**Background**

A warehouse operator moves palletised goods between production, racking and packing with manned trucks. It wants a driverless pallet stacker that works in the same narrow aisles. The operator runs its own fleet and pays for every repair, so worn parts must be replaceable on site. About 300 machines a year are planned.

**Goals**

- Lift 1,400 kg, with a load centre of 600 mm, to a height of 1,600 mm in no more than 20 s.
- Travel laden at 1.3 m/s or more.
- Turn within a radius of 1.5 m.
- Work 12 hours a day on a 24 V battery, with short charges at docks.
- Last ten years, taken as 150,000 lifts at rated load.
- Have its drive exchanged on site within half a shift.

**Constraints**

- Size with the forks down: at most 1,950 mm long, 1,100 mm wide and 2,350 mm high. Mass with battery: 680 kg.
- Pallets are 1,000 x 1,200 mm and open underneath. Their entries are 100 mm high and lie 80 to 400 mm either side of the centre line.
- The floor is dry indoor concrete with dips of up to 10 mm.
- Existing docks deliver 120 A through two contacts on the truck's right side, one above the other, 42 mm apart and centred 525 mm above the floor.
- People walk in the aisles. The truck must meet ISO 3691-4 and stop safely with the load raised.
- Cost to build: 25,000 dollars.
- The maker is an industrial truck builder with its own cutting, machining, welding and painting. Its suppliers cover castings, forgings, gears, mouldings, sheet plastics, hydraulics and electronics.

# The design

**Where 1,400 kg can stand**

1. **Legs under the forks.** A counterbalanced truck of 680 kg would need its own centre of mass 1400 x 600 / 680 = 1,235 mm behind the front wheels just to balance. With 1,200 mm forks, the length limit leaves 750 mm of body. The pallets are open underneath, so two fixed legs run below the load, and the forks nest over them.

2. **Load rollers 143 mm beyond the load centre.** This keeps weight on the drive wheel. The wheelbase is 1,077 mm, so the rollers take 87 % of the payload. With some of the truck's weight that makes about 13.2 kN, or 6.6 kN a leg. The price is turning radius: the bumper's corner swings at 1,340 mm. Each leg has two 80 mm polyurethane rollers in a rocking tandem, and a window in the fork gives them room to rock.

3. **No weld at the leg's root.** The foot beam and both leg roots are one 50 mm S355 plate. The root sees about 6.6 kN x 800 mm / 40,800 mm³ = 129 MPa, before the rise in its corners. The legs are welded on further out, where it is 6.6 kN x 530 mm / 37,500 mm³ = 93 MPa, with a seam through the full section.

**Lifting without a tall mast**

4. **Two-stage mast.** A single stage would need uprights above 2 m, which would always stand in the navigation lidar's view. Instead a ram lifts an inner mast by 757 mm, and two leaf chains double that to 1,514 mm. The lowered mast is 1,390 mm high.

5. **Hydraulics.** Allowing 150 kg for carriage and forks and 100 kg for the inner mast, the ram needs (2 x 1,550 + 100) x 9.81 = 31.4 kN. On a 50 mm bore that is 16 MPa of the 20 available. At 5.6 L/min the forks rise at 95 mm/s. A normally closed valve in series with the lowering valve holds the load.

6. **Mast rollers.** The load stands 670 mm from the chains, and the carriage rollers are 450 mm apart. Each carries 13.7 x 670 / 450 / 2 = 10.2 kN, or about 10.6 kN with the carriage. They run in S355 channels with 12 mm walls.

7. **Forks.** Each is 6 mm S355 bent to a channel 180 x 58 mm, with two tapered ribs 20 mm thick. It is welded to a 50 mm heel that straddles the leg. The forks measure 680 mm over both and are 86 mm high when down.

**One wheel that drives, steers and brakes**

8. **A single steered drive wheel.** Two driven wheels would steer by speed difference, but need a second motor, gearbox, brake and controller. One steering servo with its gears is expected to cost less, so the cost aim decides for the single wheel. Two bought castors steady the corners.

9. **Traction.** Laden, the truck weighs about 21.1 kN. Rolling at 2 % takes 49 N m at the 230 mm wheel, and accelerating at 0.4 m/s² another 99 N m. A 5 N m motor at 24:1 gives 110 N m continuously after losses, and 300 N m at peak. At 3,000 rpm the truck does 1.5 m/s. The motor stands still above the turning gearbox, so its cables never twist.

10. **Steering.** Even if all friction acted at the tyre's edge, turning on the spot would take 0.6 x 4 kN x 37.5 mm = 90 N m. The servo gives 1.27 x 213.9 x 0.9 = 244 N m. At its 488 N m peak the pinion sees 4.2 kN, so near the reducer bearings' 4.5 kN that the drive's current must be limited to this peak.

11. **Suspension.** Two springs and the drive's own weight put 4 kN on the wheel, and the drive can drop 15 mm into a dip. It slides on two rails. A 2.4 kN push at the floor loads each lower runner with about 5.6 kN, of 26 kN allowed.

12. **An exchangeable module.** Wheel, gearbox, motors, springs and rails share one back plate held by four M10 screws. The battery above comes out first.

**Seeing people and finding the way**

13. Two safety scanners in the front corners and one between the forks watch the floor, and a rubber edge surrounds the nose. Loads travel at 250 mm, so that the rear scanner sees under the pallet. With forks raised, speed falls to 0.3 m/s. The lidar stands on a post above the body.

14. **Cables and hose.** The carriage feed runs over the left pulley beside its chain, and a spring takes up chain wear. The hose bends at 80 mm radius. Sensor leads run inside the post and in tubes inside the forks. Most cover wiring has service loops.

**Making 300 a year**

- Frame, masts and carriage: cut plate, sawn bar and channel, welded in jigs and powder-coated. Castings would need patterns for each large piece.
- Edges that hands meet are broken by chamfer mill, grinding or tumbling. Roller tracks stay uncoated.
- Large covers: 4 mm ABS, laser-cut and bent hot over forms; the console is vacuum-formed. Injection tools for covers over a metre high would burden each truck too much.
- Drive and rail plates: seats and rail beds each machined in one set-up, for gear mesh and parallel rails.
- Steering gears: turned and hobbed 42CrMo4.
- Bought: gearbox, motors, brake, slewing bearing, cylinder, power unit, battery, castors, scanners and controllers.

**Putting it together**

1. Weld and coat the frames; fit load rollers, castors and scanners.
2. Stand the cylinder in its socket, lower the mast with its carriage over it, and hang the chains.
3. Fit the pump, then the bench-built drive module, then the battery.
4. Fit the two electrical panels, wired on the bench.
5. Fit post and head, front panel, console, side covers and bumper.

For service, the side covers come off with four screws each. A key through a plugged hole in the front releases the brake.

**Check against the brief**

- 1,400 kg to 1,600 mm: met by calculation at the heel, at 16 of 20 MPa; the tips sag an estimated 10 mm, and the flexing of legs and mast adds to that. If the tips too need 1,600 mm, which the operator must say, the stroke must grow by half the sag. Lift time: met, 16 s of 20.
- Speed: met, 1.5 m/s for 1.3. Turning radius: met, 1.34 m of 1.5.
- Size: met, 1,750 x 1,000 x 2,100 mm of 1,950 x 1,100 x 2,350.
- Mass: **missed**. The estimate is 755 kg, 11 % over; thick heels and the foot beam are part of the price of fatigue life. Bulkhead, side walls and decks weigh only about 100 kg together, so before release 75 kg must come out of frame, masts and carriage as a whole; the model still has this excess weight. Their fatigue life must then be worked out again, and with it the castors' lift-off, which comes sooner with a lighter nose.
- Pallets: met; the forks lie 160 to 340 mm from the centre line, in entries of 80 to 400, and are 86 mm high, of 100. Dips of 10 mm: met for the drive wheel, which can drop 15 mm; the castors are not sprung, so the raised load's lean with one in a dip must be worked out.
- Docks: met, with plates 42 mm apart, centred at 525 mm on the right side, and a 160 A fuse for 120 A.
- 12 hours: to be tested. 24 V x 210 Ah allows 420 W on average before any docking; the docking time needed must be worked out.
- 150,000 lifts: to be tested. The seam between fork and heel is estimated at 200,000 with its toes ground, and the feet of the carriage cheeks and outer uprights at about 250,000. All need yearly inspection.
- Drive exchange and ISO 3691-4: to be tested, the latter once its performance levels are worked out.
- Worn parts: load rollers, castors and drive wheel are pinned or screwed on; the outer mast tracks are welded in, so they must last ten years.
- Safe stop with the load raised: to be tested. The brake gives 10 x 24 / 0.115 = 2.1 kN, or 0.97 m/s², 1.17 with the rolling resistance, and the castors lift at an estimated 0.95. So normal stops follow a 0.4 m/s² ramp, and the brake acts alone only if power or ramp fails. The castors then hop, but from 0.3 m/s the truck's centre of mass can rise only 0.3² / (2 x 9.81) = 4.6 mm. To tip over the load rollers, from an estimated 0.38 m behind them and 1.8 m up, it would have to rise 0.38² / (2 x 1.8) = 40 mm. A stop by the brake alone must still be worked out for tipping sideways with the wheel turned, and tried with the rated load at full height.
- Cost: not costed; the 25,000 dollars need quotes and shop hours. The single drive, cut-plate frame and formed covers serve it.

Other weak spots: the mast tracks see an estimated 690 MPa of contact stress in travel, above first yield at 590 and only 3 % below shakedown at 710, so the rollers must move further apart, which takes longer uprights. The front lamp hides the floor nearer than about 1.5 m from the front camera; the scanners see only a plane about 80 mm up there, so the lamp must move out of the view.

design.py (build123d, millimetres) builds the pieces and their assembly, and ends with product, the parts list, where each made piece names the folder of its shop programs. Its other words: bodies: what moves as one, the first standing still; joins: how the copies of a body hold; joints: a tree, each at 0 in the pose drawn; stops: copies that meet at the end of a range; couples: gears, screws, belts and cables; rolls: how it runs on the floor; springs: their two ends; cables: drawn only; order: each copy with the way it comes from, and how far; show: about six seconds of the product at work; along: threaded on before the wire is fixed; carries: the load of its use; yearly: how many are made in a year; spec: the ratings, loads, sizes and flows of such a product; drives: what moves each axis; tools: tool points with their payload; unit: two parts of one bought reducer or screw. Part 1 of 6:

FILE: design.py
"""Driverless slim pallet stacker, 1400 kg to 1600 mm.

The pieces are drawn with the forks pointing to +y, the nose at -y and the left side at +x.
HEADING parks the whole vehicle with its forks along +x.
"""
import functools
import math

from build123d import *


# Whole vehicle
LENGTH, WIDTH, HEIGHT = 1750, 1000, 2100
PAYLOAD_KG, LOAD_CENTRE, LIFT_HEIGHT = 1400, 600, 1600
SIDES = (1, -1)
EDGE_BREAK, CUT_CORNER_R = 0.4, 2  # on the cut steel edges and corners that a hand meets, before welding and coating

# Skin: a bowed nose, a short flat, a round corner and a straight side
COVER_T = 4
NOSE_Y, BOW_R, BOW_ANGLE, CORNER_R, SIDE_X = -451, 1400, 14, 95, 420
SKIN_END_Y, RETURN_R, RETURN_X = -97, 8, 384
FLOOR_Z, HEM_Z, SEAM_Z, SEAM_GAP, TOP_Z = 62, 250, 1240, 1, 1390
WAIST = [(280, HEM_Z, 25), (105, 470, 90), (108, 620, 600), (160, 1100, 50), (335, 1252, 200)]  # x, z and radius of the orange edge
SHOULDER_ANGLE, SHOULDER_Z, RIDGE_Y = 52, 1303, -278
COVER_GAP = 2.5  # between a cover and what the welded frame carries
LAP_X, LAP_Z = 200, 290  # the dark panel runs on under the orange covers
PANEL_SCREW_X, HOOK_ZS, SKIRT_LUG_Y, SKIRT_LUG_Z = 178, (580, 900), -240, 270
COVER_SCREW_X, COVER_SCREW_ZS = 398, (320, 660, 1000, 1320)
STRIP_W, STRIP_ZS, LENS_Z, BADGE_Z, BADGE_W, BADGE_H, BADGE_T = 28, (540, 935), 1020, 335, 270, 80, 3
CORNER_STRIP_X, CORNER_STRIP_Y, CORNER_STRIP_Z, CORNER_STRIP_H = 280, -165, 218, 18
BUTTON_HOLE = 22.5  # IEC 60947-5-1, 22 mm
RELEASE_X, RELEASE_HOLE, RELEASE_L, RELEASE_KEY = 50, 20, 142, 6  # a hexagon key frees the brake through a plugged hole
FRONT_STOP_Z, SIDE_STOP_Y, SIDE_STOP_Z, STOP_WAY_D, RESET_Y, RESET_Z = 1200, -235, 1265, 34, -270, 1025
CONTACT_Y, CONTACT_Z, CONTACT_W, CONTACT_H, CONTACT_R, CONTACT_PITCH = -225, 525, 156, 90, 18, 42
CONTACT_DEPTH, BRUSH_W, BRUSH_H, BRUSH_T, BRUSH_R, CONTACT_SCREW_SPAN, TERMINAL_L = 37, 136, 28, 8, 10, 110, 55
SOCKET_Z, SOCKET_W, SOCKET_H, SOCKET_SCREW_SPAN = 670, 86, 50, 106

# Console
CONSOLE_Z, CONSOLE_SLOPE, CONSOLE_DRAFT, CONSOLE_EDGE_R, CONSOLE_CREST_R, CONSOLE_END_Y = 1262, 35, 3, 16, 40, -142
SCREEN_AT, SCREEN_W, SCREEN_H, SCREEN_HOLE, SCREEN_SCREW_SPAN = (-218, 139), 244, 134, (212, 110), (228, 90)
LAMP_BUTTON_AT, KEY_AT, KNOB_AT = (150, 105), (300, 105), (320, 172)
BUTTON_ATS = [(225, 105), (190, 172), (255, 172)]
CONSOLE_SCREW_XS, FILLER_SCREW_X, CONSOLE_SCREW_Y, ANTENNA_X, ANTENNA_Y = (-330, -120, 120, 330), 38, -166, 190, -215
BRACKET_X, BRACKET_W, BRACKET_T, BRACKET_Y, BRACKET_Z, BUFFER_T = 60, 40, 5, -334, 1205, 3

# Post and head
POST_Y, POST_W, POST_WALL, POST_R, POST_ZS = -255, 120, 4, 12, (1312, 1923)
HEAD_Z, HEAD_TOP_Z, HEAD_W, HEAD_FLOOR_T, HOOD_T = 1935, 2050, 160, 8, 2
HOOD_YS, HOOD_SCREW_YS = (-362, -203), (-350, -215)
LIDAR_Y, LIDAR_D, PILLAR_H, PILLAR_SPAN = -285, 70, 40, (128, 80)
CAMERA_YS, CAMERA_SCREW_SPAN, CAMERA_TILT, CAMERA_RISE = (-362, -205), 50, 35, 20
LAMP_Y, LAMP_Z, LAMP_D, LAMP_TILT, YOKE_W, YOKE_T, SHIELD_Z, SHIELD_T = -412, 1868, 84, 35, 88, 4, 1785, 4
STACK_Y, STACK_D, STACK_FOOT_T, STACK_ZS = -240, 84, 4, (1635, 1672, 1714, 1756, 1798, 1835)

# Bumper and scanner bays
BUMPER_Y, BUMPER_END_Y, BUMPER_BOW, BUMPER_CORNER_R, BUMPER_ZS, BUMPER_DEPTH, BUMPER_GRIP = -525, -80, 52, 90, (30, 62), 34, 12
SCANNER_X, SCANNER_Y, SCANNER_W, SCANNER_BASE_H = 376, -396, 64, 24
M12_PLUG_D, M12_PLUG_L, M12_THREAD_L, SCANNER_SOCKET_Z = 15, 40, 8, -17  # IEC 61076-2-101, straight
SCANNER_GAP, SCANNER_SCREW_SPAN, LEVEL_SCREW_ATS = 3, 32, [(24, -22), (-24, -22), (0, 28)]  # each scanner is pulled up against three levelling screws
BROW_T, BROW_R, BROW_OUT, CANOPY_OUT = 5, 6, 8, 54
BROW = [(42, 155), (80, 124), (270, 100)]  # underside: distance to each side of the scanner, height
BAY = [(78, -430), (305, -389), (369, -325), (400, -100)]
BAY_T, BAY_H = 4, 103
SHELF_YS, SHELF_LIP_Z, SHELF_SLOT_Z, SHELF_SLOT_W, SHELF_SLOT_H = (-100, -5), 230, 212, 70, 18

# Chassis
PLATE_T, HEAVY_T, WALL_T, BULKHEAD_T = 12, 20, 8, 6
FRAME_X, BULKHEAD_Y, WEB_X, WEB_Y = 380, -150, 205, -385
LEG_ZS, LEG_W, LEG_SEAM_Y, CHEEK_W, CHEEK_LAP, TANDEM_ROOM, NOSE_L, ROOT_FACE = (28, 78), 90, 250, 12, 80, 210, 20, 4
ROOT_W, ROOT_RELIEF, ROOT_R, ROOT_SWEEP_L, ROOT_SWEEP_R = 98, 10, 20, 26, 70
DECK_ZS, DECK_SLOT_X, TOP_DECK_Z, RAIL_W = (708, 1030), 66, 1288, 20
EYE_BLOCK_W, EYE_BLOCK_L, EYE_BLOCK_T, EYE_TURN = 32, 42, 30, 40
PEDESTAL_X, PEDESTAL_YS, PEDESTAL_Z, PEDESTAL_T, SHELF_Z, REAR_SCANNER_Y = 60, (-120, -40), 385, 25, 175, -45
WAY_X, WAY_Z, WAY_D, FEED_Z, GLAND_D, GLAND_H, GROMMET_D, FLOOR_WAY_AT, FLOOR_WAY_D = 240, 162, 52, 1190, 12, 36, 25, (-250, -360), 20
BEAM_TOOLING_X, BASE_TOOLING_X, CARRIAGE_TOOLING_X, CARRIER_TOOLING_OUT = 355, 175, 250, 6  # tooling holes in the plates that are too wide for a vise
LEFT_WAY, RIGHT_WAY, WEB_WAY = ((326, 368), (-338, -180), 15), ((-366, -272), (-338, -180), 15), ((-355, -185), (640, 692), 20)

# Mast
MAST_Y, CHANNEL_W, CHANNEL_H, CHANNEL_T, INNER_X, INNER_Z = -80, 100, 45, 12, 332, 85
MAST_ROLLER_D, MAST_ROLLER_BORE, MAST_ROLLER_W, TREAD_W, PAD_SHIM_T = 75.2, 35, 23, 30, 2
INNER_ROLLER_ZS, CARRIAGE_ROLLER_ZS, TIE_ZS = (130, 590), (120, 570), (220, 280)  # 10.6 kN a roller and 605 MPa on the tracks at the rated load
CHAIN_X, CHAIN_T, PULLEY_Z, PULLEY_D, CABLE_X, CABLE_D = 240, 15, 1320, 80, 219, 6  # leaf chain BL534; ISO 4347 asks for a tread of five pitches
PULLEY_BEARING, KEEPER_GAP = (35, 62, 36), 4  # the head plate keeps chain and cable in their grooves
FEED_X, FEED_WIRE, FEED_SPRING_D, FEED_COILS, FEED_FREE, FEED_FITTED, FEED_BED = 215, 1.4, 16, 13, 75, 59, 4  # the feed spring takes up 35 mm of chain wear
BEAM_X, BEAM_W, BEAM_H, BEAM_SCREW_XS = 206, 50, 90, (-160, -60, 60, 160)
ANCHOR_Z, ANCHOR_W, ANCHOR_L, ANCHOR_SCREW_D, ANCHOR_SCREW_SPAN, ANCHOR_BAR_T, LUG_Z = 1100, 50, 48, 8, 32, 14, 330  # the carriage's cheeks pass the anchor blocks' ends
ANCHOR_STUD, ANCHOR_EYE, ANCHOR_NUT_H = (-75, 45), 80, 14.8  # each anchor draws down 30 mm: 60 mm, or 5 %, a chain
BORE, BARREL_D, RAM_D, BARREL_TOP_Z = 50, 60, 40, 1255
RAM_SPIGOT_D, RAM_FLOAT, RAM_WASHER_T = 19, 3, 1.5  # the beam slides on the ram, so that the rollers and not the gland guide the mast
HOSE_D, HOSE_R, HOSE_Z, FERRULE_D, FERRULE_L = 12, 80, 320, 17, 55  # EN 857 1SC DN6, 22.5 MPa, least bend radius 75
STAY_Y, STAY_W, STAY_SCREW_SPAN, STAY_HOLE, STAY_LUG_T, STAY_WASHER_T, SHIM_T, SHIMS = -115, 110, 84, 11, 27, 1.6, 1, 3
STRAP_XS, STRAP_Y, STRAP_TOP_Z, STRAP_T, STRAP_R, STRAP_EDGE_R, STRAP_HOLE_D, STRAP_HOLE_ZS = (72, 152), -36, 1112, 4, 8, 0.5, 9, (700, 750)
WIRE_X, WIRE_Y, WIRE_END_L = -210, -52, 12
MAST_SWITCH_X, MAST_SWITCH_Z, MAST_SWITCH_D, MAST_SWITCH_L, MAST_SWITCH_GAP, FLAG_W = -307, 268, 18, 50, 3.5, 40
TRAVEL_Z, RAISED_Z = 250, 300  # the fork top in travel, with a pallet's feet above the rear scanner's window, and where the mast switch lets go

# Carriage and forks: 180 x 58 x 1200, 680 over both, for 1000 x 1200 pallets that are open underneath
TRACK, FORK_W, FORK_ZS, FORK_T, FORK_R, TIP_L, TONGUE_L = 500, 180, (28, 86), 6, 14, 55, 80
HEEL_Y, FORK_END_Y = 25, LENGTH + BUMPER_Y
STROKE = (LIFT_HEIGHT - FORK_ZS[1]) / 2
WINDOW_W = 100
RIB_L, RIB_FULL_L, RIB_END_H, HEEL_T, HEEL_TOP_Z, HEEL_NOTCH_XS, HEEL_NOTCH_R = 900, 200, 12, 50, 195, (195, 309), 5
TIP_Z, TIP_NOSE_W, TIP_CORNER_R, TIP_EDGE_R, TIP_SCREW_BACK, TIP_SCREW_ZS = 42, 124, 20, 10, 45, (48, 60)
TIP_SHIM_T, TIP_SHIM_L, TONGUE_GAP = 1, 30, 0.5  # the tongue's play in the bent channel, at each side and on top
EYE_BEAM_Z, EYE_SLOT_W, EYE_SLOT_H, EYE_SLOT_DEPTH = 63, 50, 22, 12
SENSOR_D, SENSOR_L, SENSOR_BACK, SENSOR_PLUG_L, SENSOR_WAY_D = 18, 40, 2, 25, 13
CARRIAGE_X, CARRIAGE_T, CARRIAGE_TOP_Z, CARRIAGE_NOTCH_X, CARRIAGE_CHEEK_X, CARRIAGE_EAR_Z = 360, 15, 500, 80, 272, 530
CARRIAGE_CHEEK_Z = 610  # the cheeks rise on between the uprights, and the head plate keeps them from running out
CHEEK_BEVEL, RUN_OUT_R = 5, 7  # the weld bevels of each cheek's foot, and the cone in which they end
SWITCH_X, SWITCH_ZS, SWITCH_W, SWITCH_T, WEAR_T = 315, (105, 340), 38, 17, 12  # a pallet presses the switches in 5 mm and stops on the wear plates
SWITCH_RAIL_T, SWITCH_FLANGE_W, LEAD_Z, BOX_X, BOX_Z, CLIP_ZS, CLIP_R, CLIP_REACH = 3, 16, 252, 135, 305, (105, 175), 3, 10
CONDUIT_D, CONDUIT_WALL, CONDUIT_YS = 14, 1.5, (5, 960)  # an M8 plug goes through it

# Wheels
ROLLER_Y = 780  # so far beyond the load centre that the drive wheel stays down when the spring brake stops the raised load
ROLLER_D, ROLLER_W, TANDEM_PITCH, TANDEM_T, PIVOT_Z, PIVOT_D, CROSS_PIN_D, CROSS_PIN_L, AXLE_END_D = 80, 70, 104, 8, 53, 20, 5, 45, 16
BUSH_D, BUSH_L, BUSH_FLANGE_D, BUSH_FLANGE_T, BUSH_BED = 23, 11.5, 30, 1.5, 1  # ISO 3547 flanged bush
CASTOR_X, CASTOR_Y, CASTOR_D, CASTOR_W, CASTOR_TRAIL, CASTOR_H, CASTOR_WELL_D = 290, -235, 80, 62, 30, 112, 156
CASTOR_PLATE, CASTOR_PLATE_T, CASTOR_SCREW_SPAN = (135, 110), 6, (105, 80)  # ISO 22883 top plate

# Drive unit
DRIVE_Y, WHEEL_D, WHEEL_W, WHEEL_PCD, WELL_D = -297, 230, 75, 76, 290
HELICAL_RATIO, BEVEL_RATIO, LAYSHAFT_X = 24 / 7, 7, 70
INPUT_ZS, SHAFT_END_D, SHAFT_END_L, SHAFT_PRESS, SHAFT_KEY_TOP, LEAD_IN = (246, 334), 19, 30, 0.02, 12, 1  # the gearbox's pinion on the motor's shaft, H7/p6
MODULE, RING_TEETH, PINION_TEETH, BACKLASH, REDUCER_RATIO, SERVO_ANGLE = 2, 123, 23, 0.12, 40, -36
GEAR_Z, GEAR_W, PINION_W, RING_BORE, PINION_BORE, KEY_W, KEY_TOP, SERVO_KEY_W = 290, 24, 32, 150, 22, 6, 13.8, 5  # DIN 6885 keys 6 x 6 and 5 x 5
RACE_Z, RACE_D, RACE_W, OUTER_PCD, INNER_PCD, PILOT_D = 310, 210, 25, 187, 112, 80
DRIVE_PLATE_Z, MOTOR_D, MOTOR_PCD, MOTOR_TOP_Z, BRAKE_H, REDUCER_PILOT_D, REDUCER_PCD = 337, 150, 180, 560, 42, 70, 92
COUNTERBORE_D, COUNTERBORE_DEPTH, ZERO_R, ZERO_ANGLE, ZERO_GAP = 15, 9, 112.5, 250, 2
FLOAT, TAB_X, TAB_W = (-15, 10), 155, 20  # two tabs of the drive plate end its float in windows of the rail plate
MODULE_X, MOUNT_ZS, MOUNT_W, MOUNT_T, MOUNT_SCREW_X, MOUNT_SCREW_ZS, RAIL_PLATE_T = 200, (290, 566), 30, 16, 188, (305, 545), 15
GUIDE_X, GUIDE_L, GUIDE_W, GUIDE_H, GUIDE_PITCH, GUIDE_BED = 120, 230, 23, 22, 60, 2  # ISO 12090-1 size 25 rail
RUNNER_ZS, RUNNER_W, RUNNER_L, RUNNER_H, RUNNER_SCREW_SPAN = (400, 510), 48, 84, 36, (35, 35)  # ISO 12090-1 size 25 block
SLIDE_POST_W, SLIDE_POST_T, SLIDE_SCREW_SPAN, ARM_W, ARM_H, JACK_L, JACK_NUT_H = 50, 39, (18, 20), 25, 40, 80, 6
SPRING_X, SPRING_WIRE, SPRING_D, SPRING_COILS, SPRING_FREE, SPRING_FITTED, SPRING_BED, SEAT_T = 162, 9, 66, 8.5, 160, 122, 3, 6  # the jack screws set 4 kN on the wheel

# Power and control
PUMP_Y, PUMP_Z, PUMP_SCREW_SPAN = -280, 250, 82
BATTERY_XS, BATTERY_YS, BATTERY_H, BATTERY_SCREW_X, BATTERY_SCREW_Y, BATTERY_TOE_T, BATTERY_STOP_X = (-260, 320), (-395, -180), 290, 240, -378, 6, 215
POWER_YS, POWER_ZS, POWER_T, POWER_SCREW_ATS = (-383, -160), (175, 632), 5, [(-374, 200), (-374, 605), (-185, 345), (-185, 440)]
SOCKETS_X, SOCKETS_Y = 228, -325
PANEL_XS, PANEL_ZS, PANEL_T, SPACER_H = (-377, 197), (1050, 1284), 4, 15
BOARD_AT, BOARD_W, BOARD_H, BOARD_T, BOARD_SCREW_SPAN, STANDOFF_H = (114, 1205), 120, 90, 1.6, (110, 80), 12

# ISO metric screws
PITCH = {3: 0.5, 4: 0.7, 5: 0.8, 6: 1, 8: 1.25, 10: 1.5, 12: 1.75, 16: 2}
CLEARANCE = {3: 3.4, 4: 4.5, 5: 5.5, 6: 6.6, 8: 9, 10: 11, 12: 13.5, 16: 17.5}
CAP_HEAD = {3: (5.5, 2.5), 4: (7, 3), 5: (8.5, 4), 6: (10, 5), 8: (13, 6), 10: (16, 8), 12: (18, 10)}
BUTTON_HEAD = {4: (7.6, 2.2, 2.5), 5: (9.5, 2.75, 3), 6: (10.5, 3.3, 4), 8: (14, 4.4, 5), 10: (17.5, 5.5, 6)}
SMALL_KEY = {5: 3, 6: 4, 8: 5, 10: 6}
SUNK_HEAD = 2.24
FINE_PITCH, GLAND_PITCH = 1, 1.5

X, Y, Z = Vector(1, 0, 0), Vector(0, 1, 0), Vector(0, 0, 1)
CUT, KEEP = Mode.SUBTRACT, Mode.INTERSECT
STANDING = (Align.CENTER, Align.CENTER, Align.MIN)
HANGING = (Align.CENTER, Align.CENTER, Align.MAX)


def sin(degrees):
    return math.sin(math.radians(degrees))


def cos(degrees):
    return math.cos(math.radians(degrees))


def tan(degrees):
    return math.tan(math.radians(degrees))


# Sizes that follow from those above
BOW_Y = NOSE_Y + BOW_R
CORNER_X = SIDE_X - CORNER_R
CORNER_Y = BOW_Y - (BOW_R - CORNER_R) * cos(BOW_ANGLE) + (CORNER_X - (BOW_R - CORNER_R) * sin(BOW_ANGLE)) * tan(BOW_ANGLE)
MAST_YS = (MAST_Y - CHANNEL_W / 2, MAST_Y + CHANNEL_W / 2)
TANDEM_YS = (ROLLER_Y - TANDEM_ROOM / 2, ROLLER_Y + TANDEM_ROOM / 2)
CHEEK_YS = (TANDEM_YS[0] - CHEEK_LAP, TANDEM_YS[1] + NOSE_L)
TRAVEL_STROKE, RAISED_STROKE = ((z - FORK_ZS[1]) / 2 for z in (TRAVEL_Z, RAISED_Z))
BULKHEAD_FRONT_Y = BULKHEAD_Y - BULKHEAD_T
WALL_X = FRAME_X + WALL_T
CARRIER_Z = FLOOR_Z - PLATE_T - WALL_T
WING_X, WING_Y = SIDE_X - RETURN_R, SKIN_END_Y + RETURN_R
INNER_TOP_Z = TOP_Z - PLATE_T
BEAM_Z = INNER_TOP_Z - BEAM_H
RAM_TOP_Z, PORT_Z = BEAM_Z - RAM_WASHER_T, PEDESTAL_Z - PEDESTAL_T
LEG_BEVEL = (LEG_ZS[1] - LEG_ZS[0] - ROOT_FACE) / 2
BEVEL_END_Z = HEEL_TOP_Z - RUN_OUT_R - 1
CHAIN_R = (PULLEY_D + CHAIN_T) / 2
DRIVE_PLATE_TOP_Z = DRIVE_PLATE_Z + HEAVY_T
MOUNT_Y = BULKHEAD_FRONT_Y - MOUNT_T
RAIL_PLATE_Y = MOUNT_Y - RAIL_PLATE_T
GUIDE_Y = RAIL_PLATE_Y + GUIDE_BED
SLIDE_POST_Y = GUIDE_Y - RUNNER_H - SLIDE_POST_T / 2
SPRING_Z = DRIVE_PLATE_TOP_Z - SPRING_BED
SEAT_Z = SPRING_Z + SPRING_FITTED
ARM_Z = MOUNT_ZS[1] - ARM_H
SERVO_REACH = MODULE * (RING_TEETH + PINION_TEETH) / 2
SERVO_X, SERVO_Y = SERVO_REACH * cos(SERVO_ANGLE), SERVO_REACH * sin(SERVO_ANGLE)
REDUCER_TOP_Z = DRIVE_PLATE_TOP_Z + 80
HEAD_FLOOR_Z = HEAD_Z + HEAD_FLOOR_T
LIDAR_Z = HEAD_FLOOR_Z + PILLAR_H
PANEL_Y = BULKHEAD_FRONT_Y - SPACER_H - PANEL_T
BATTERY_Z = DECK_ZS[0] + PLATE_T
TIP_Y = FORK_END_Y - TIP_L
CARRIAGE_Y, HEEL_BACK_Y = HEEL_Y - CARRIAGE_T, HEEL_Y - HEEL_T
FORK_BEND_X, FORK_BEND_Z = FORK_W / 2 - FORK_T - FORK_R, FORK_ZS[1] - FORK_T - FORK_R
CONDUIT_X, CONDUIT_Z = TRACK / 2 - FORK_BEND_X, FORK_ZS[1] - FORK_T - CONDUIT_D / 2
ANCHOR_TOP_Z, STAY_END_Y = ANCHOR_Z + ANCHOR_W, STAY_Y - SHIMS * SHIM_T
STAY_GRIP = STAY_Y + STAY_LUG_T - BULKHEAD_Y
EYE_X, EYE_Y = FRAME_X + EYE_BLOCK_W / 2, WING_Y - EYE_BLOCK_L / 2
SLOPE = Plane((0, NOSE_Y, CONSOLE_Z), x_dir=X, z_dir=(0, -sin(CONSOLE_SLOPE), cos(CONSOLE_SLOPE)))
DIAGONAL = Plane((SCANNER_X, SCANNER_Y, 0), x_dir=X + Y, z_dir=X - Y)
DRIVE = Pos(0, DRIVE_Y, 0)
SERVO = Pos(SERVO_X, SERVO_Y, 0) * Rot(0, 0, 45)
HERE = Location()
HEADING = Rot(0, 0, -90)


# ---------------------------------------------------------------- features

def block(xs, ys, zs, mode=Mode.ADD):
    with Locations([tuple((a + b) / 2 for a, b in (xs, ys, zs))]):
        Box(*(abs(b - a) for a, b in (xs, ys, zs)), mode=mode)


def facing(point, way):
    return Location(Plane(point, z_dir=way))


def rod(d, start, way, length, mode=Mode.ADD):
    with Locations(facing(start, way)):
        Cylinder(d / 2, length, align=STANDING, mode=mode)


def slab(width, height, radius, plane, depth, mode=Mode.ADD):
    """A rounded rectangle about the plane's origin, extruded along its normal."""
    with BuildSketch(plane) as sketch:
        RectangleRounded(width, height, radius)
    extrude(sketch.sketch, amount=depth, mode=mode)


def level(x, y, z):
    return Plane((x, y, z))


def turned(profile, place=HERE, mode=Mode.ADD):
    """Revolves (radius, z) points about the z axis of place."""
    section = Face(Wire.make_polygon([(r, 0, z) for r, z in profile]))
    add(place * Solid.revolve(section, 360, Axis.Z), mode=mode)


def outline(points, radius=0):
    """A polygon with round corners; a third number gives a corner its own radius."""
    face = Face(Wire.make_polygon([p[:2] for p in points]))
    for p in points:
        if r := p[2] if len(p) > 2 else radius:
            face = face.fillet_2d(r, [face.vertices().sort_by_distance((*p[:2], 0))[0]])
    return face if face.normal_at().Z > 0 else -face


def both_sides(half):
    return [*half, *((-p[0], *p[1:]) for p in reversed(half))]


def strip(points, t, r):
    """The section of a sheet of thickness t, left of the line through the points, bent with inner radius r."""
    line = [Vector(p) for p in points]
    ways = [(b - a).normalized() for a, b in zip(line, line[1:])]
    near, far = [], []
    for point, before, after in zip(line, [ways[0], *ways], [*ways, ways[-1]]):
        turn = before.cross(after).Z
        moved = point + Z.cross(before + after) * t / (1 + before.dot(after))
        radii = (0, 0) if abs(turn) < 1e-9 else (r + t, r) if turn > 0 else (r, r + t)
        near.append((point.X, point.Y, radii[0]))
        far.append((moved.X, moved.Y, radii[1]))
    return outline(near + far[::-1])


def window(us, vs, radius):
    with Locations((sum(us) / 2, sum(vs) / 2)):
        RectangleRounded(abs(us[1] - us[0]), abs(vs[1] - vs[0]), radius, mode=CUT)


def corners(span, at=(0, 0)):
    return [(at[0] + i * span[0] / 2, at[1] + j * span[1] / 2) for i in SIDES for j in SIDES]


def circle(pcd, count, start=0):
    return [(pcd / 2 * cos(start + 360 * k / count), pcd / 2 * sin(start + 360 * k / count)) for k in range(count)]


def seats(way, points):
    """Where screw heads bear, and the way that they face."""
    return [facing(p, way) for p in points]


def within(frames, places):
    return [frame * place for frame in frames for place in places]


def bores(places, d, start, depth):
    with Locations(*(place * Pos(0, 0, -start) for place in places)):
        Cylinder(d / 2, depth, align=HANGING, mode=CUT)


def blind(places, d, start, depth):
    """Holes that end in the drill's point."""
    for place in places:
        turned([(0, -start), (d / 2, -start), (d / 2, -start - depth), (0, -start - depth - d / 2 / tan(59))], place, CUT)


def clear(places, m, depth, start=0):
    bores(places, CLEARANCE[m], start - 1, depth + 2)


def sunk(places, m, depth):
    """Countersunk clearance holes for ISO 10642."""
    clear(places, m, depth)
    top, bottom = SUNK_HEAD * m / 2 + 0.5, CLEARANCE[m] / 2 - 0.5
    with Locations(*(place * Pos(0, 0, 0.5) for place in places)):
        Cone(bottom, top, top - bottom, align=HANGING, mode=CUT)


def tooling_holes(places, depth):
    """M6 screws hold a plate on the mill through these. The mouth that stays open has its edge broken."""
    r = CLEARANCE[6] / 2
    for place in places:
        turned([(0, 0), (r + EDGE_BREAK, 0), (r, -EDGE_BREAK), (r, -depth), (0, -depth)], place, CUT)


def tapped(places, m, start, depth):
    bores(places, m, start - 0.5, depth + 1)


def tapped_blind(places, m, start, depth):
    """A thread with the tap drill three pitches deeper."""
    bores(places, m, start - 0.5, depth + 0.5)
    bores(places, round(m - PITCH[m], 1), start, depth + 3 * PITCH[m])


def threads(places, m, start, depth, male=False, pitch=None):
    ends = lambda place: [list((place * Pos(0, 0, -z)).position) for z in (start, start + depth)]
    return [{"male": male, "d": m, "pitch": pitch or PITCH[m], "from": ends(p)[0], "to": ends(p)[1]} for p in places]


def ring(bore, outside, z0, z1, edge=0):
    """The section of a ring, with its outer edges broken."""
    rim = [(outside / 2 - edge, z0), (outside / 2, z0 + edge), (outside / 2, z1 - edge), (outside / 2 - edge, z1)] if edge else [(outside / 2, z0), (outside / 2, z1)]
    return [(bore / 2, z0), *rim, (bore / 2, z1)]


def teeth(count):
    """Involute spur teeth of 20 degrees, with a tooth on +x."""
    pitch = MODULE * count / 2
    base, root, tip = pitch * cos(20), pitch - 1.25 * MODULE, pitch + MODULE
    involute = lambda r: math.sqrt(max((r / base) ** 2 - 1, 0)) - math.acos(min(base / r, 1))
    half = lambda r: (math.pi * MODULE / 2 - BACKLASH) / (2 * pitch) + involute(pitch) - involute(r)
    spot = lambda r, a: (r * math.cos(a), r * math.sin(a))
    low, edges = max(base, root), []
    for k in range(count):
        a, step = 2 * math.pi * k / count, 2 * math.pi / count
        for s in SIDES:
            edges.append(Edge.make_three_point_arc(*(spot(r, a + s * half(r)) for r in (low, (low + tip) / 2, tip))))
            if low > root:
                edges.append(Edge.make_line(spot(root, a + s * half(low)), spot(low, a + s * half(low))))
        edges.append(Edge.make_three_point_arc(spot(tip, a - half(tip)), spot(tip, a), spot(tip, a + half(tip))))
        edges.append(Edge.make_three_point_arc(spot(root, a + half(low)), spot(root, a + step / 2), spot(root, a + step - half(low))))
    return Face(Wire(edges))


# ---------------------------------------------------------------- the skin's plan

def bow(x, out=0):
    return x, BOW_Y - math.sqrt((BOW_R + out) ** 2 - x * x)


def corner(angle, out=0):
    return CORNER_X + (CORNER_R + out) * sin(angle), CORNER_Y - (CORNER_R + out) * cos(angle)


def across(x, y):
    """How far a point lies to the side of the left scanner, seen along the corner's diagonal."""
    return DIAGONAL.to_local_coords(Vector(x, y, 0)).X


def flank(out, end_y, start_x=None):
    """The skin's line, out from the dark panel's face: all round, or the left part from start_x."""
    edge = bow((BOW_R + out) * sin(BOW_ANGLE), out)
    start = (-edge[0], edge[1]) if start_x is None else bow(start_x, out)
    edges = [Edge.make_three_point_arc(start, bow((start[0] + edge[0]) / 2, out), edge)]
    for s in SIDES if start_x is None else SIDES[:1]:
        a, b, c, d, e = ((s * x, y) for x, y in (edge, corner(BOW_ANGLE, out), corner(45, out), corner(90, out), (SIDE_X + out, end_y)))
        edges += [Edge.make_line(a, b), Edge.make_three_point_arc(b, c, d), Edge.make_line(d, e)]
    return edges


def plan(out, end_y):
    face = Face(Wire([*flank(out, end_y), Edge.make_line((SIDE_X + out, end_y), (-SIDE_X - out, end_y))]))
    return face if face.normal_at().Z > 0 else -face


def bumper_plan(inset):
    x, y = WIDTH / 2, BUMPER_Y + BUMPER_BOW
    edges = [Edge.make_three_point_arc((-x, y), (0, BUMPER_Y), (x, y)), *Wire.make_polygon([(x, y), (x, 100), (-x, 100), (-x, y)], close=False).edges()]
    face = Face(Wire(edges))
    face = face.fillet_2d(BUMPER_CORNER_R, face.vertices().sort_by(Axis.Y)[:2])
    face = Face(face.outer_wire().offset_2d(-inset)) if inset else face
    return face if face.normal_at().Z > 0 else -face


def prism(plane, face, depth=1500):
    return Solid.extrude(plane.offset(-depth) * face, plane.z_dir * 2 * depth)


def skin(edges, zs):
    return Shell.extrude(Pos(0, 0, zs[0]) * Wire(edges), Z * (zs[1] - zs[0]))


def thickened(surface, t, toward):
    """A sheet on the surface, on the side that faces that way."""
    shell = Shell(surface.faces())
    face = shell.faces().sort_by(SortBy.AREA)[-1]
    return Solid.thicken(shell, t if face.normal_at().dot(toward) > 0 else -t)


def turned_over(z):
    """The same piece upside down on the right side."""
    return Pos(0, 0, z) * Rot(0, 180, 0) * Pos(0, 0, -z)


def on_bow(x, z):
    return facing((*bow(x), z), Vector(x, bow(x)[1] - BOW_Y, 0))


def on_side(s, y, z, out=COVER_T):
    return Location(Plane((s * (SIDE_X + out), y, z), x_dir=s * Y, z_dir=s * X))


def on_slope(at, up=0):
    return SLOPE.location * Pos(*at, up)


def on_front(x, y, z):
    return Location(Plane((x, y, z), x_dir=X, z_dir=-Y))


# ---------------------------------------------------------------- where things sit

LEG_XS = [s * TRACK / 2 for s in SIDES]
CHEEK_XS = [x + s * (LEG_W + CHEEK_W) / 2 for x in LEG_XS for s in SIDES]
CASTORS = [Pos(s * CASTOR_X, CASTOR_Y, 0) for s in SIDES]
AXLES = [Location(Plane((x, ROLLER_Y + s * TANDEM_PITCH / 2, ROLLER_D / 2), x_dir=Y, z_dir=X)) for x in LEG_XS for s in SIDES]
LOAD_BEARINGS = within(AXLES, [Pos(0, 0, ROLLER_W / 2 - 14), Pos(0, 0, -ROLLER_W / 2)])
STUBS = [facing((s * x, MAST_Y, z), s * X) for x, zs in ((INNER_X, INNER_ROLLER_ZS), (CARRIAGE_CHEEK_X + PLATE_T, CARRIAGE_ROLLER_ZS)) for s in SIDES for z in zs]
PULLEYS = [facing((s * CHAIN_X, MAST_Y, PULLEY_Z), s * X) for s in SIDES]
PULLEY_BEARINGS = within(PULLEYS, [Pos(0, 0, -PULLEY_BEARING[2] / 2)])
ANCHORS = [Pos(s * CHAIN_X, y, z) for y, z in ((MAST_Y - CHAIN_R, ANCHOR_TOP_Z), (MAST_Y + CHAIN_R, LUG_Z + HEAVY_T)) for s in SIDES]
ANCHOR_NUTS = [place * Pos(0, 0, z) for place, grip in zip(ANCHORS, (ANCHOR_W, ANCHOR_W, HEAVY_T, HEAVY_T)) for z in (0, -grip - ANCHOR_NUT_H)]
SCANNERS = [*(Pos(s * SCANNER_X, SCANNER_Y, BROW[0][1]) * Rot(0, 0, s * 45) for s in SIDES), Pos(0, REAR_SCANNER_Y, SHELF_Z) * Rot(0, 0, 180)]
SCANNER_SOCKET = facing((0, SCANNER_W / 2 + 12, SCANNER_SOCKET_Z), Y)
RELEASE_PLUG = on_bow(RELEASE_X, MOTOR_TOP_Z + 28)
GUIDES = [on_front(s * GUIDE_X, GUIDE_Y, MOUNT_ZS[1] - GUIDE_L / 2) for s in SIDES]
RUNNERS = [on_front(s * GUIDE_X, GUIDE_Y, z) for s in SIDES for z in RUNNER_ZS]
SLIDE_POSTS = [Pos(s * GUIDE_X, SLIDE_POST_Y, 0) for s in SIDES]
SPRINGS = [Pos(s * SPRING_X, DRIVE_Y, 0) for s in SIDES]
WHEEL = Location(Plane((0, 0, WHEEL_D / 2), x_dir=Y, z_dir=X))
ZERO_AT = (ZERO_R * cos(ZERO_ANGLE), ZERO_R * sin(ZERO_ANGLE))
WIRE_END = facing((WIRE_X, WIRE_Y, LUG_Z), -Z)
GLAND = Location(Plane((CABLE_X, BULKHEAD_Y, FEED_Z), x_dir=-X, z_dir=Y))
FEED_CLAMP = Pos(FEED_X, MAST_Y + CHAIN_R, LUG_Z + FEED_BED - FEED_FITTED)
MAST_SWITCH = on_front(MAST_SWITCH_X, BULKHEAD_FRONT_Y, MAST_SWITCH_Z)
BRACKETS = [Pos(s * BRACKET_X, 0, 0) for s in SIDES]
BRACKET_FACE_Y = bow(BRACKET_X, -COVER_T)[1] + BUFFER_T
BUFFERS = within(BRACKETS, [facing((0, BRACKET_FACE_Y, BRACKET_Z + 10), Y), on_slope((0, 45), -COVER_T - BUFFER_T) * Rot(180, 0, 0)])
STOPS = [on_front(0, NOSE_Y - 2, FRONT_STOP_Z), *(on_side(s, SIDE_STOP_Y, SIDE_STOP_Z) for s in SIDES)]
RESET, LENS = on_side(1, RESET_Y, RESET_Z), on_front(0, NOSE_Y - 0.8, LENS_Z)
CONSOLE_BUTTONS = [on_slope(at) for at in (LAMP_BUTTON_AT, KEY_AT, KNOB_AT, *BUTTON_ATS)]
ANTENNA = Pos(ANTENNA_X, ANTENNA_Y, TOP_Z)
BUTTON_NUTS = [place * Pos(0, 0, -COVER_T - 5) for place in (STOPS[0] * Pos(0, 0, -2), LENS * Pos(0, 0, -0.8), *STOPS[1:], RESET, *CONSOLE_BUTTONS, ANTENNA)]
CONTACT = on_side(-1, CONTACT_Y, CONTACT_Z, WALL_X - SIDE_X)
SOCKET = on_side(-1, CONTACT_Y, SOCKET_Z, WALL_X - SIDE_X)
BRUSHES = [Pos(0, s * CONTACT_PITCH / 2, CONTACT_DEPTH - BRUSH_T) for s in SIDES]
CAMERAS = [Pos(0, CAMERA_YS[0], HEAD_FLOOR_Z + CAMERA_RISE), Pos(0, CAMERA_YS[1], HEAD_FLOOR_Z) * Rot(0, 0, 180)]
LAMP = Location(Plane((0, LAMP_Y, LAMP_Z), x_dir=X, z_dir=(0, -cos(LAMP_TILT), -sin(LAMP_TILT))))
STACK = Pos(POST_W / 2, STACK_Y, 0)
BOARD = on_front(BOARD_AT[0], PANEL_Y - STANDOFF_H + PANEL_T, BOARD_AT[1])
STANDOFFS = [BOARD * Pos(x, y, -STANDOFF_H) for x, y in corners(BOARD_SCREW_SPAN)]
SPACERS = seats(-Y, [(x, BULKHEAD_FRONT_Y, z) for x in (PANEL_XS[0] + 12, PANEL_XS[1] - 12) for z in (PANEL_ZS[0] + 12, PANEL_ZS[1] - 12)])
BAY_HOLE_Z, RIGHT_BAY = BROW[0][1] + SCANNER_SOCKET_Z, turned_over(FLOOR_Z + BAY_H / 2)
BAY_HOLES = seats(X - Y, [DIAGONAL.from_local_coords((0, z, DIAGONAL.to_local_coords(Vector(BAY[1])).Z)) for z in (BAY_HOLE_Z, 2 * FLOOR_Z + BAY_H - BAY_HOLE_Z)])
GROMMETS = [BAY_HOLES[0], RIGHT_BAY * BAY_HOLES[1], on_front(0, POST_Y - POST_W / 2, LAMP_Z + 32)]
PILLARS = [Pos(x, y, HEAD_FLOOR_Z) for x, y in corners(PILLAR_SPAN, (0, LIDAR_Y))]


def on_web(y, z, turn=0):
    return on_side(-1, y, z, WEB_X + WALL_T + POWER_T - SIDE_X) * Rot(0, 0, turn)


def on_deck(s):
    return Pos(s * SOCKETS_X, SOCKETS_Y, DECK_ZS[1] + PLATE_T) * Rot(0, 0, 90)


def ports(pitch, *rows):
    """Named plugs or studs in rows, centred on a face."""
    rows = [row.split(", ") for row in rows]
    return {name: ((i - (len(row) - 1) / 2) * pitch[0], ((len(rows) - 1) / 2 - j) * pitch[1]) for j, row in enumerate(rows) for i, name in enumerate(row)}


# Electrical units: place, width, height, depth, and the plugs on the face
EAR, EAR_T, PLUG_H = 7, 4, 10
CONTACTOR_PORTS = ports((28, 22), "out, in", "coil")
WEB_UNITS = {
    "Traction controller": (on_web(-265, 250), 170, 140, 60, ports((30, 85), "plus, minus, U, V, W", "CAN out, CAN in, encoder, STO")),
    "Pump controller": (on_web(-292, 370), 150, 90, 50, ports((28, 45), "plus, minus, motor plus, motor minus", "CAN out, CAN in, STO, valve, pressure")),
    "Steering drive": (on_web(-292, 455), 150, 70, 40, ports((44, 32), "plus, minus, motor", "CAN out, CAN in, STO")),
    "Main contactor": (on_web(-192, 536, 90), 50, 46, 55, CONTACTOR_PORTS),
    "Second contactor": (on_web(-246, 536, 90), 50, 46, 55, CONTACTOR_PORTS),
    "Precharge resistor": (on_web(-185, 392, 90), 50, 24, 16, ports((28, 0), "out, in")),
    "Charge contactor": (on_web(-300, 536, 90), 50, 46, 55, CONTACTOR_PORTS),
    "Return contactor": (on_web(-354, 536, 90), 50, 46, 55, CONTACTOR_PORTS),
    "Fuse block": (on_web(-264, 605), 176, 46, 35, ports((21, 22), "drives, switched, battery, traction, pump, steering, socket, plates",
                                                         "plates minus, traction minus, pump minus, steering minus, logic minus, battery minus, socket minus, logic")),
}
PANEL_UNITS = {
    "Computer": (on_front(-255, PANEL_Y, 1205), 170, 130, 55, ports((32, 60), "screen, router, safety, front camera, rear camera", "battery, drives, supply, inertial, board")),
    "Safety controller": (on_front(-51, PANEL_Y, 1205), 170, 110, 70, ports((24, 26), "computer, right sockets, left sockets, left scanner, carriage, holding valve", "right scanner, rear scanner, edge, mast, height, plus plate, minus plate",
                                                                            "speed, angle, zero, brake, pilot, charge contactor, return contactor", "traction, steering, pump, main contactor, second contactor, supply")),
    "Router": (on_front(-265, PANEL_Y, 1105), 110, 44, 50, ports((26, 0), "antenna, computer, lidar, supply")),
    "Converter": (on_front(-90, PANEL_Y, 1105), 160, 55, 38, ports((22, 0), "plus, minus, router, computer, safety, board")),
    "Inertial sensor": (on_front(55, PANEL_Y, 1105), 40, 40, 24, {"USB": (0, 0)}),
    "Sounder": (on_front(135, PANEL_Y, 1105), 56, 56, 36, {"supply": (16, -16)}),
}
DECK_UNITS = {
    "Left sockets": (on_deck(1), 100, 50, 22, ports((24, 24), "light bar, console, reset, side stop", "corner strip, lamps, key, safety")),
    "Right sockets": (on_deck(-1), 100, 50, 22, ports((24, 24), "lens, lamps, safety", "front stop, corner strip, side stop")),
}
UNITS = {**WEB_UNITS, **PANEL_UNITS, **DECK_UNITS, "Junction box": (on_front(BOX_X, CARRIAGE_Y, BOX_Z), 60, 50, 22, {})}


def unit_seats(name):
    _, width, height, _, _ = UNITS[name]
    spots = corners((width + 2 * EAR, height - 24)) if height > 100 and width > 80 else [(s * (width / 2 + EAR), 0) for s in SIDES]
    return [Pos(x, y, EAR_T) for x, y in spots]


def unit_screws(names):
    return [UNITS[name][0] * seat for name in names for seat in unit_seats(name)]


# Screw seats
CASTOR_SEATS = seats(-Z, [(x, y, CASTOR_H - CASTOR_PLATE_T) for x, y in corners(CASTOR_SCREW_SPAN)])
FLAG_SEAT = Pos(*ZERO_AT, GEAR_Z + GEAR_W)
OUTER_RACE_SEATS = seats(Z, [(x, y, RACE_Z + RACE_W - COUNTERBORE_DEPTH) for x, y in circle(OUTER_PCD, 6, 30)])
INNER_RACE_SEATS = seats(Z, [(x, y, DRIVE_PLATE_TOP_Z - COUNTERBORE_DEPTH) for x, y in circle(INNER_PCD, 6, 30)])
MOTOR_SEATS = seats(Z, [(x, y, DRIVE_PLATE_TOP_Z + 12) for x, y in circle(MOTOR_PCD, 4, 34)])
BRAKE_SEATS = seats(Z, [(x, y, MOTOR_TOP_Z + BRAKE_H) for x, y in circle(100, 3)])
ENCODER_SEATS = seats(Z, [(x, y, MOTOR_TOP_Z + BRAKE_H + 3) for x, y in circle(68, 2, 90)])
REDUCER_SEATS = seats(Z, [(x, y, DRIVE_PLATE_TOP_Z + 8) for x, y in circle(REDUCER_PCD, 4)])
SERVO_SEATS = seats(Z, [(x, y, REDUCER_TOP_Z + 7) for x, y in circle(70, 4, 45)])
WHEEL_SEATS = seats(-Z, [(x, y, -2) for x, y in circle(WHEEL_PCD, 5)])
PINION_SEAT = facing((0, 0, GEAR_Z - 2), -Z)
MOUNT_SEATS = seats(-Y, [(s * MOUNT_SCREW_X, RAIL_PLATE_Y, z) for s in SIDES for z in MOUNT_SCREW_ZS])
GUIDE_SEATS = seats(-Z, [(0, (k - 1.5) * GUIDE_PITCH, GUIDE_BED - RAIL_PLATE_T) for k in range(4)])
RUNNER_HOLES = [Pos(x, y, RUNNER_H) for x, y in corners(RUNNER_SCREW_SPAN)]
RUNNER_SEATS = seats(-Y, [(x, -SLIDE_POST_T / 2, z) for middle in RUNNER_ZS for x, z in corners(RUNNER_SCREW_SPAN, (0, middle))])
SLIDE_SEATS = seats(-Z, [(x, y, DRIVE_PLATE_Z) for x, y in corners(SLIDE_SCREW_SPAN)])
ARM_SEATS = seats(Y, [(0, MOUNT_Y - DRIVE_Y, ARM_Z + share * ARM_H) for share in (0.25, 0.75)])
JACK_SEAT = Pos(0, 0, SEAT_Z + SEAT_T / 2 + JACK_L)
BEAM_SEATS = seats(Z, [(x, MAST_Y, TOP_Z) for x in BEAM_SCREW_XS])
RAM_SEAT = facing((0, MAST_Y + BEAM_W / 2, BEAM_Z + 11), Y)
ANCHOR_SEATS = seats(Y, [(s * ANCHOR_SCREW_SPAN / 2, BULKHEAD_Y + ANCHOR_W, ANCHOR_Z + ANCHOR_W / 2) for s in SIDES])
ANCHOR_BLOCKS = [Pos(s * CHAIN_X, 0, 0) for s in SIDES]

STAY_SEATS = seats(Y, [(s * STAY_SCREW_SPAN / 2, STAY_Y + STAY_LUG_T, ANCHOR_Z + ANCHOR_W / 2) for s in SIDES])
STRAP_TOP_SEATS = seats(Y, [(x, BULKHEAD_Y + STRAP_T, STRAP_TOP_Z + 26) for x in (STRAP_XS[0] + 18, STRAP_XS[1] - 18)])
STRAP_FOOT_SEATS = seats(Y, [(x, STRAP_Y, PEDESTAL_Z - 8) for x in (STRAP_XS[0] + 18, STRAP_XS[1] - 18)])
BEAM_TOOLING_SEATS = seats(-Z, [(s * BEAM_TOOLING_X, MAST_Y, LEG_ZS[0]) for s in SIDES])
BASE_TOOLING_SEATS = seats(-Z, [(s * BASE_TOOLING_X, DRIVE_Y, FLOOR_Z - PLATE_T) for s in SIDES])
CARRIER_TOOLING_SEATS = seats(-Z, [(s * x, y, CARRIER_Z) for s in SIDES for x, y in (bow(BASE_TOOLING_X, CARRIER_TOOLING_OUT), corner(45, CARRIER_TOOLING_OUT), (SIDE_X + CARRIER_TOOLING_OUT, BULKHEAD_Y))])
CARRIAGE_TOOLING_SEATS = seats(-Y, [(s * CARRIAGE_TOOLING_X, CARRIAGE_Y, LEAD_Z) for s in SIDES])
WIRE_SEATS = seats(Z, [(WIRE_X + s * 38, WIRE_Y - 22, LEG_ZS[1] + 4) for s in SIDES])
SCANNER_SEATS = seats(Z, [(0, s * SCANNER_SCREW_SPAN / 2, BROW_T) for s in SIDES])
LEVEL_SEATS = seats(Z, [(x, y, BROW_T) for x, y in LEVEL_SCREW_ATS])
PUMP_SEATS = seats(-X, [(WEB_X, PUMP_Y + s * PUMP_SCREW_SPAN / 2, PUMP_Z + 257) for s in SIDES])
BATTERY_SEATS = seats(-Z, [(s * BATTERY_SCREW_X, BATTERY_SCREW_Y, 0) for s in SIDES])
POWER_SEATS = [on_web(y, z) for y, z in POWER_SCREW_ATS]
BRACKET_SEATS = seats(Z, [(s * 10, BRACKET_Y - 12, TOP_DECK_Z + PLATE_T + BRACKET_T) for s in SIDES])
CONTACT_SEATS = seats(-Z, [(s * CONTACT_SCREW_SPAN / 2, 0, -WALL_T) for s in SIDES])
SOCKET_SEATS = seats(Z, [(s * SOCKET_SCREW_SPAN / 2, 0, 4) for s in SIDES])
POST_SEATS = seats(Z, [(x, y, POST_ZS[0]) for x, y in corners((156, 110), (0, POST_Y))])
HEAD_SEATS = seats(Z, [(x, y, HEAD_FLOOR_Z) for x, y in corners((88, 44), (0, POST_Y))])
YOKE_SEATS = seats(-Z, [(s * CAMERA_SCREW_SPAN / 2, CAMERA_YS[0], HEAD_Z - YOKE_T) for s in SIDES])
CAMERA_SEATS = seats(-Z, [(s * CAMERA_SCREW_SPAN / 2, CAMERA_YS[1], HEAD_Z) for s in SIDES])
HOOD_SEATS = [facing((s * HEAD_W / 2, y, HEAD_Z + HEAD_FLOOR_T / 2), s * X) for s in SIDES for y in HOOD_SCREW_YS]
LAMP_SEATS = [facing((s * (YOKE_W / 2 + YOKE_T), LAMP_Y, LAMP_Z), s * X) for s in SIDES]
SHIELD_SEATS = seats(-Y, [(s * 25, POST_Y - POST_W / 2 - SHIELD_T, SHIELD_Z - 30) for s in SIDES])
STACK_SEATS = seats(X, [(STACK_FOOT_T, 0, z) for z in (STACK_ZS[0] - 9, STACK_ZS[-1] + 9)])
CONSOLE_SEATS = seats(Z, [(x, CONSOLE_SCREW_Y, TOP_Z) for x in CONSOLE_SCREW_XS])
FILLER_SEATS = seats(Z, [(s * FILLER_SCREW_X, CONSOLE_SCREW_Y, TOP_Z) for s in SIDES])
SCREEN_SEATS = seats(-Z, [(x, y, -COVER_T) for x, y in corners(SCREEN_SCREW_SPAN)])
DECK_SEATS = [on_bow(s * PANEL_SCREW_X, PLATE_T / 2) for s in SIDES]
DECKS = [Pos(0, 0, z) for z in DECK_ZS]
SKIRT_SEATS = [on_side(s, SKIRT_LUG_Y, SKIRT_LUG_Z, 0) for s in SIDES]
COVER_SEATS = {s: seats(Y, [(s * COVER_SCREW_X, WING_Y + COVER_T, z) for z in COVER_SCREW_ZS]) for s in SIDES}
FORKS = [Pos(x, 0, 0) for x in LEG_XS]
TIP_SEATS = [facing((s * FORK_W / 2, TIP_Y - TIP_SCREW_BACK, z), s * X) for s in SIDES for z in TIP_SCREW_ZS]
SENSOR_SEAT = facing((0, FORK_END_Y - 28, TIP_Z + 0.05), -Z)
SWITCHES = within([HERE, turned_over(sum(SWITCH_ZS) / 2)], [Pos(SWITCH_X, 0, 0)])
SWITCH_SEATS = seats(Y, [((SWITCH_W + SWITCH_FLANGE_W) / 2, HEEL_Y + SWITCH_RAIL_T, z) for z in (SWITCH_ZS[0] + 30, SWITCH_ZS[1] - 30)])
CLIPS = [Location(Plane((s * CONDUIT_X, HEEL_BACK_Y, z), x_dir=-s * X, z_dir=-Y)) for s in SIDES for z in CLIP_ZS]
CLIP_SEAT = Pos(CLIP_REACH, 0, 2)
WEAR_SEATS = {s: seats(Y, [(s * x, HEEL_Y + WEAR_T, z) for x, z in ((262, 286), (150, 116))]) for s in SIDES}


# ---------------------------------------------------------------- chassis

def make_foot_beam():
    """One plate with the roots of both legs, so that no weld lies where their moment turns to the uprights."""
    (front, rear), x = MAST_YS, LEG_XS[0]
    relief, flange = rear - ROOT_RELIEF, FRAME_X - CHANNEL_H - 1
    half = [(FRAME_X, front), (FRAME_X, rear, CUT_CORNER_R), (flange, rear, CUT_CORNER_R), (flange, relief, ROOT_RELIEF / 2), (x + ROOT_W / 2 + ROOT_RELIEF, relief, ROOT_R), (x + ROOT_W / 2, relief + ROOT_SWEEP_L, ROOT_SWEEP_R),
            (x + LEG_W / 2, LEG_SEAM_Y), (x - LEG_W / 2, LEG_SEAM_Y), (x - ROOT_W / 2, relief, ROOT_R)]
    with BuildPart() as part:
        with BuildSketch(Plane.XY.offset(LEG_ZS[0])):
            add(outline(both_sides(half)))
        extrude(amount=LEG_ZS[1] - LEG_ZS[0])
        tapped_blind(WIRE_SEATS, 5, 4, 10)
        tooling_holes(BEAM_TOOLING_SEATS, LEG_ZS[1] - LEG_ZS[0])
    return part.part


def make_leg():
    """Its end at the foot beam is bevelled from above and below, for a weld through the whole section."""
    with BuildPart() as part:
        block((-LEG_W / 2, LEG_W / 2), (LEG_SEAM_Y, TANDEM_YS[0]), LEG_ZS)
        chamfer(part.edges().filter_by(Axis.X).group_by(Axis.Y)[0], LEG_BEVEL)
    return part.part


def make_leg_cheek():
    with BuildPart() as part:
        block((-CHEEK_W / 2, CHEEK_W / 2), CHEEK_YS, LEG_ZS)
        rod(PIVOT_D, (-CHEEK_W, ROLLER_Y, PIVOT_Z), X, 2 * CHEEK_W, CUT)
        rod(CROSS_PIN_D, (0, ROLLER_Y, 0), Z, LEG_ZS[1], CUT)
    return part.part


def make_leg_nose():
    with BuildPart() as part:
        block((-LEG_W / 2, LEG_W / 2), (CHEEK_YS[1] - NOSE_L, CHEEK_YS[1]), LEG_ZS)
    return part.part


def channel(zs):
    """A rolled mast channel with its back on y = 0, open to +y."""
    block((-CHANNEL_W / 2, CHANNEL_W / 2), (0, CHANNEL_H), zs)
    block((CHANNEL_T - CHANNEL_W / 2, CHANNEL_W / 2 - CHANNEL_T), (CHANNEL_T, CHANNEL_H), zs, CUT)


OUTER_ZS = (LEG_ZS[1], TOP_Z - 2)


def make_outer_upright():
    with BuildPart() as part:
        channel(OUTER_ZS)
    return part.part


def make_base_plate():
    with BuildPart() as part:
        with BuildSketch(Plane.XY.offset(FLOOR_Z)):
            add(plan(16, WING_Y))
            add(outline(both_sides([(FRAME_X, MAST_YS[0]), (FRAME_X, 0)])), mode=CUT)
            with Locations((0, DRIVE_Y)):
                Circle(WELL_D / 2, mode=CUT)
            with Locations(*((s * CASTOR_X, CASTOR_Y) for s in SIDES)):
                Circle(CASTOR_WELL_D / 2, mode=CUT)
                RectangleRounded(CASTOR_PLATE[0] + 4, CASTOR_PLATE[1] + 4, 14, mode=CUT)
            with Locations(FLOOR_WAY_AT):
                Circle(FLOOR_WAY_D / 2, mode=CUT)
        extrude(amount=-PLATE_T)
        tooling_holes(BASE_TOOLING_SEATS, PLATE_T)
    return part.part


def make_bumper_carrier():
    with BuildPart() as part:
        with BuildSketch(Plane.XY.offset(CARRIER_Z)):
            add(bumper_plan(BUMPER_DEPTH - BUMPER_GRIP))
            add(plan(-6, 200), mode=CUT)
            add(outline(both_sides([(WIDTH, WING_Y), (WIDTH, 200)])), mode=CUT)
        extrude(amount=WALL_T)
        tooling_holes(CARRIER_TOOLING_SEATS, WALL_T)
    return part.part


def make_bulkhead():
    with BuildPart() as part:
        with BuildSketch(Plane.XZ.offset(-BULKHEAD_Y)):
            add(outline(both_sides([(FRAME_X, FLOOR_Z), (FRAME_X, TOP_Z - COVER_T)])))
            with Locations(*((s * WAY_X, WAY_Z) for s in SIDES)):
                Circle(WAY_D / 2, mode=CUT)
        extrude(amount=BULKHEAD_T)
        clear(within(ANCHOR_BLOCKS, ANCHOR_SEATS), ANCHOR_SCREW_D, BULKHEAD_T, ANCHOR_W)
        clear(STAY_SEATS, 8, BULKHEAD_T, STAY_GRIP)
        clear(STRAP_TOP_SEATS, 5, BULKHEAD_T, STRAP_T)
        tapped(SPACERS, 6, 0, BULKHEAD_T)
        tapped([GLAND], GLAND_D, 0, BULKHEAD_T)
        tapped([MAST_SWITCH], MAST_SWITCH_D, 0, BULKHEAD_T)
    return part.part
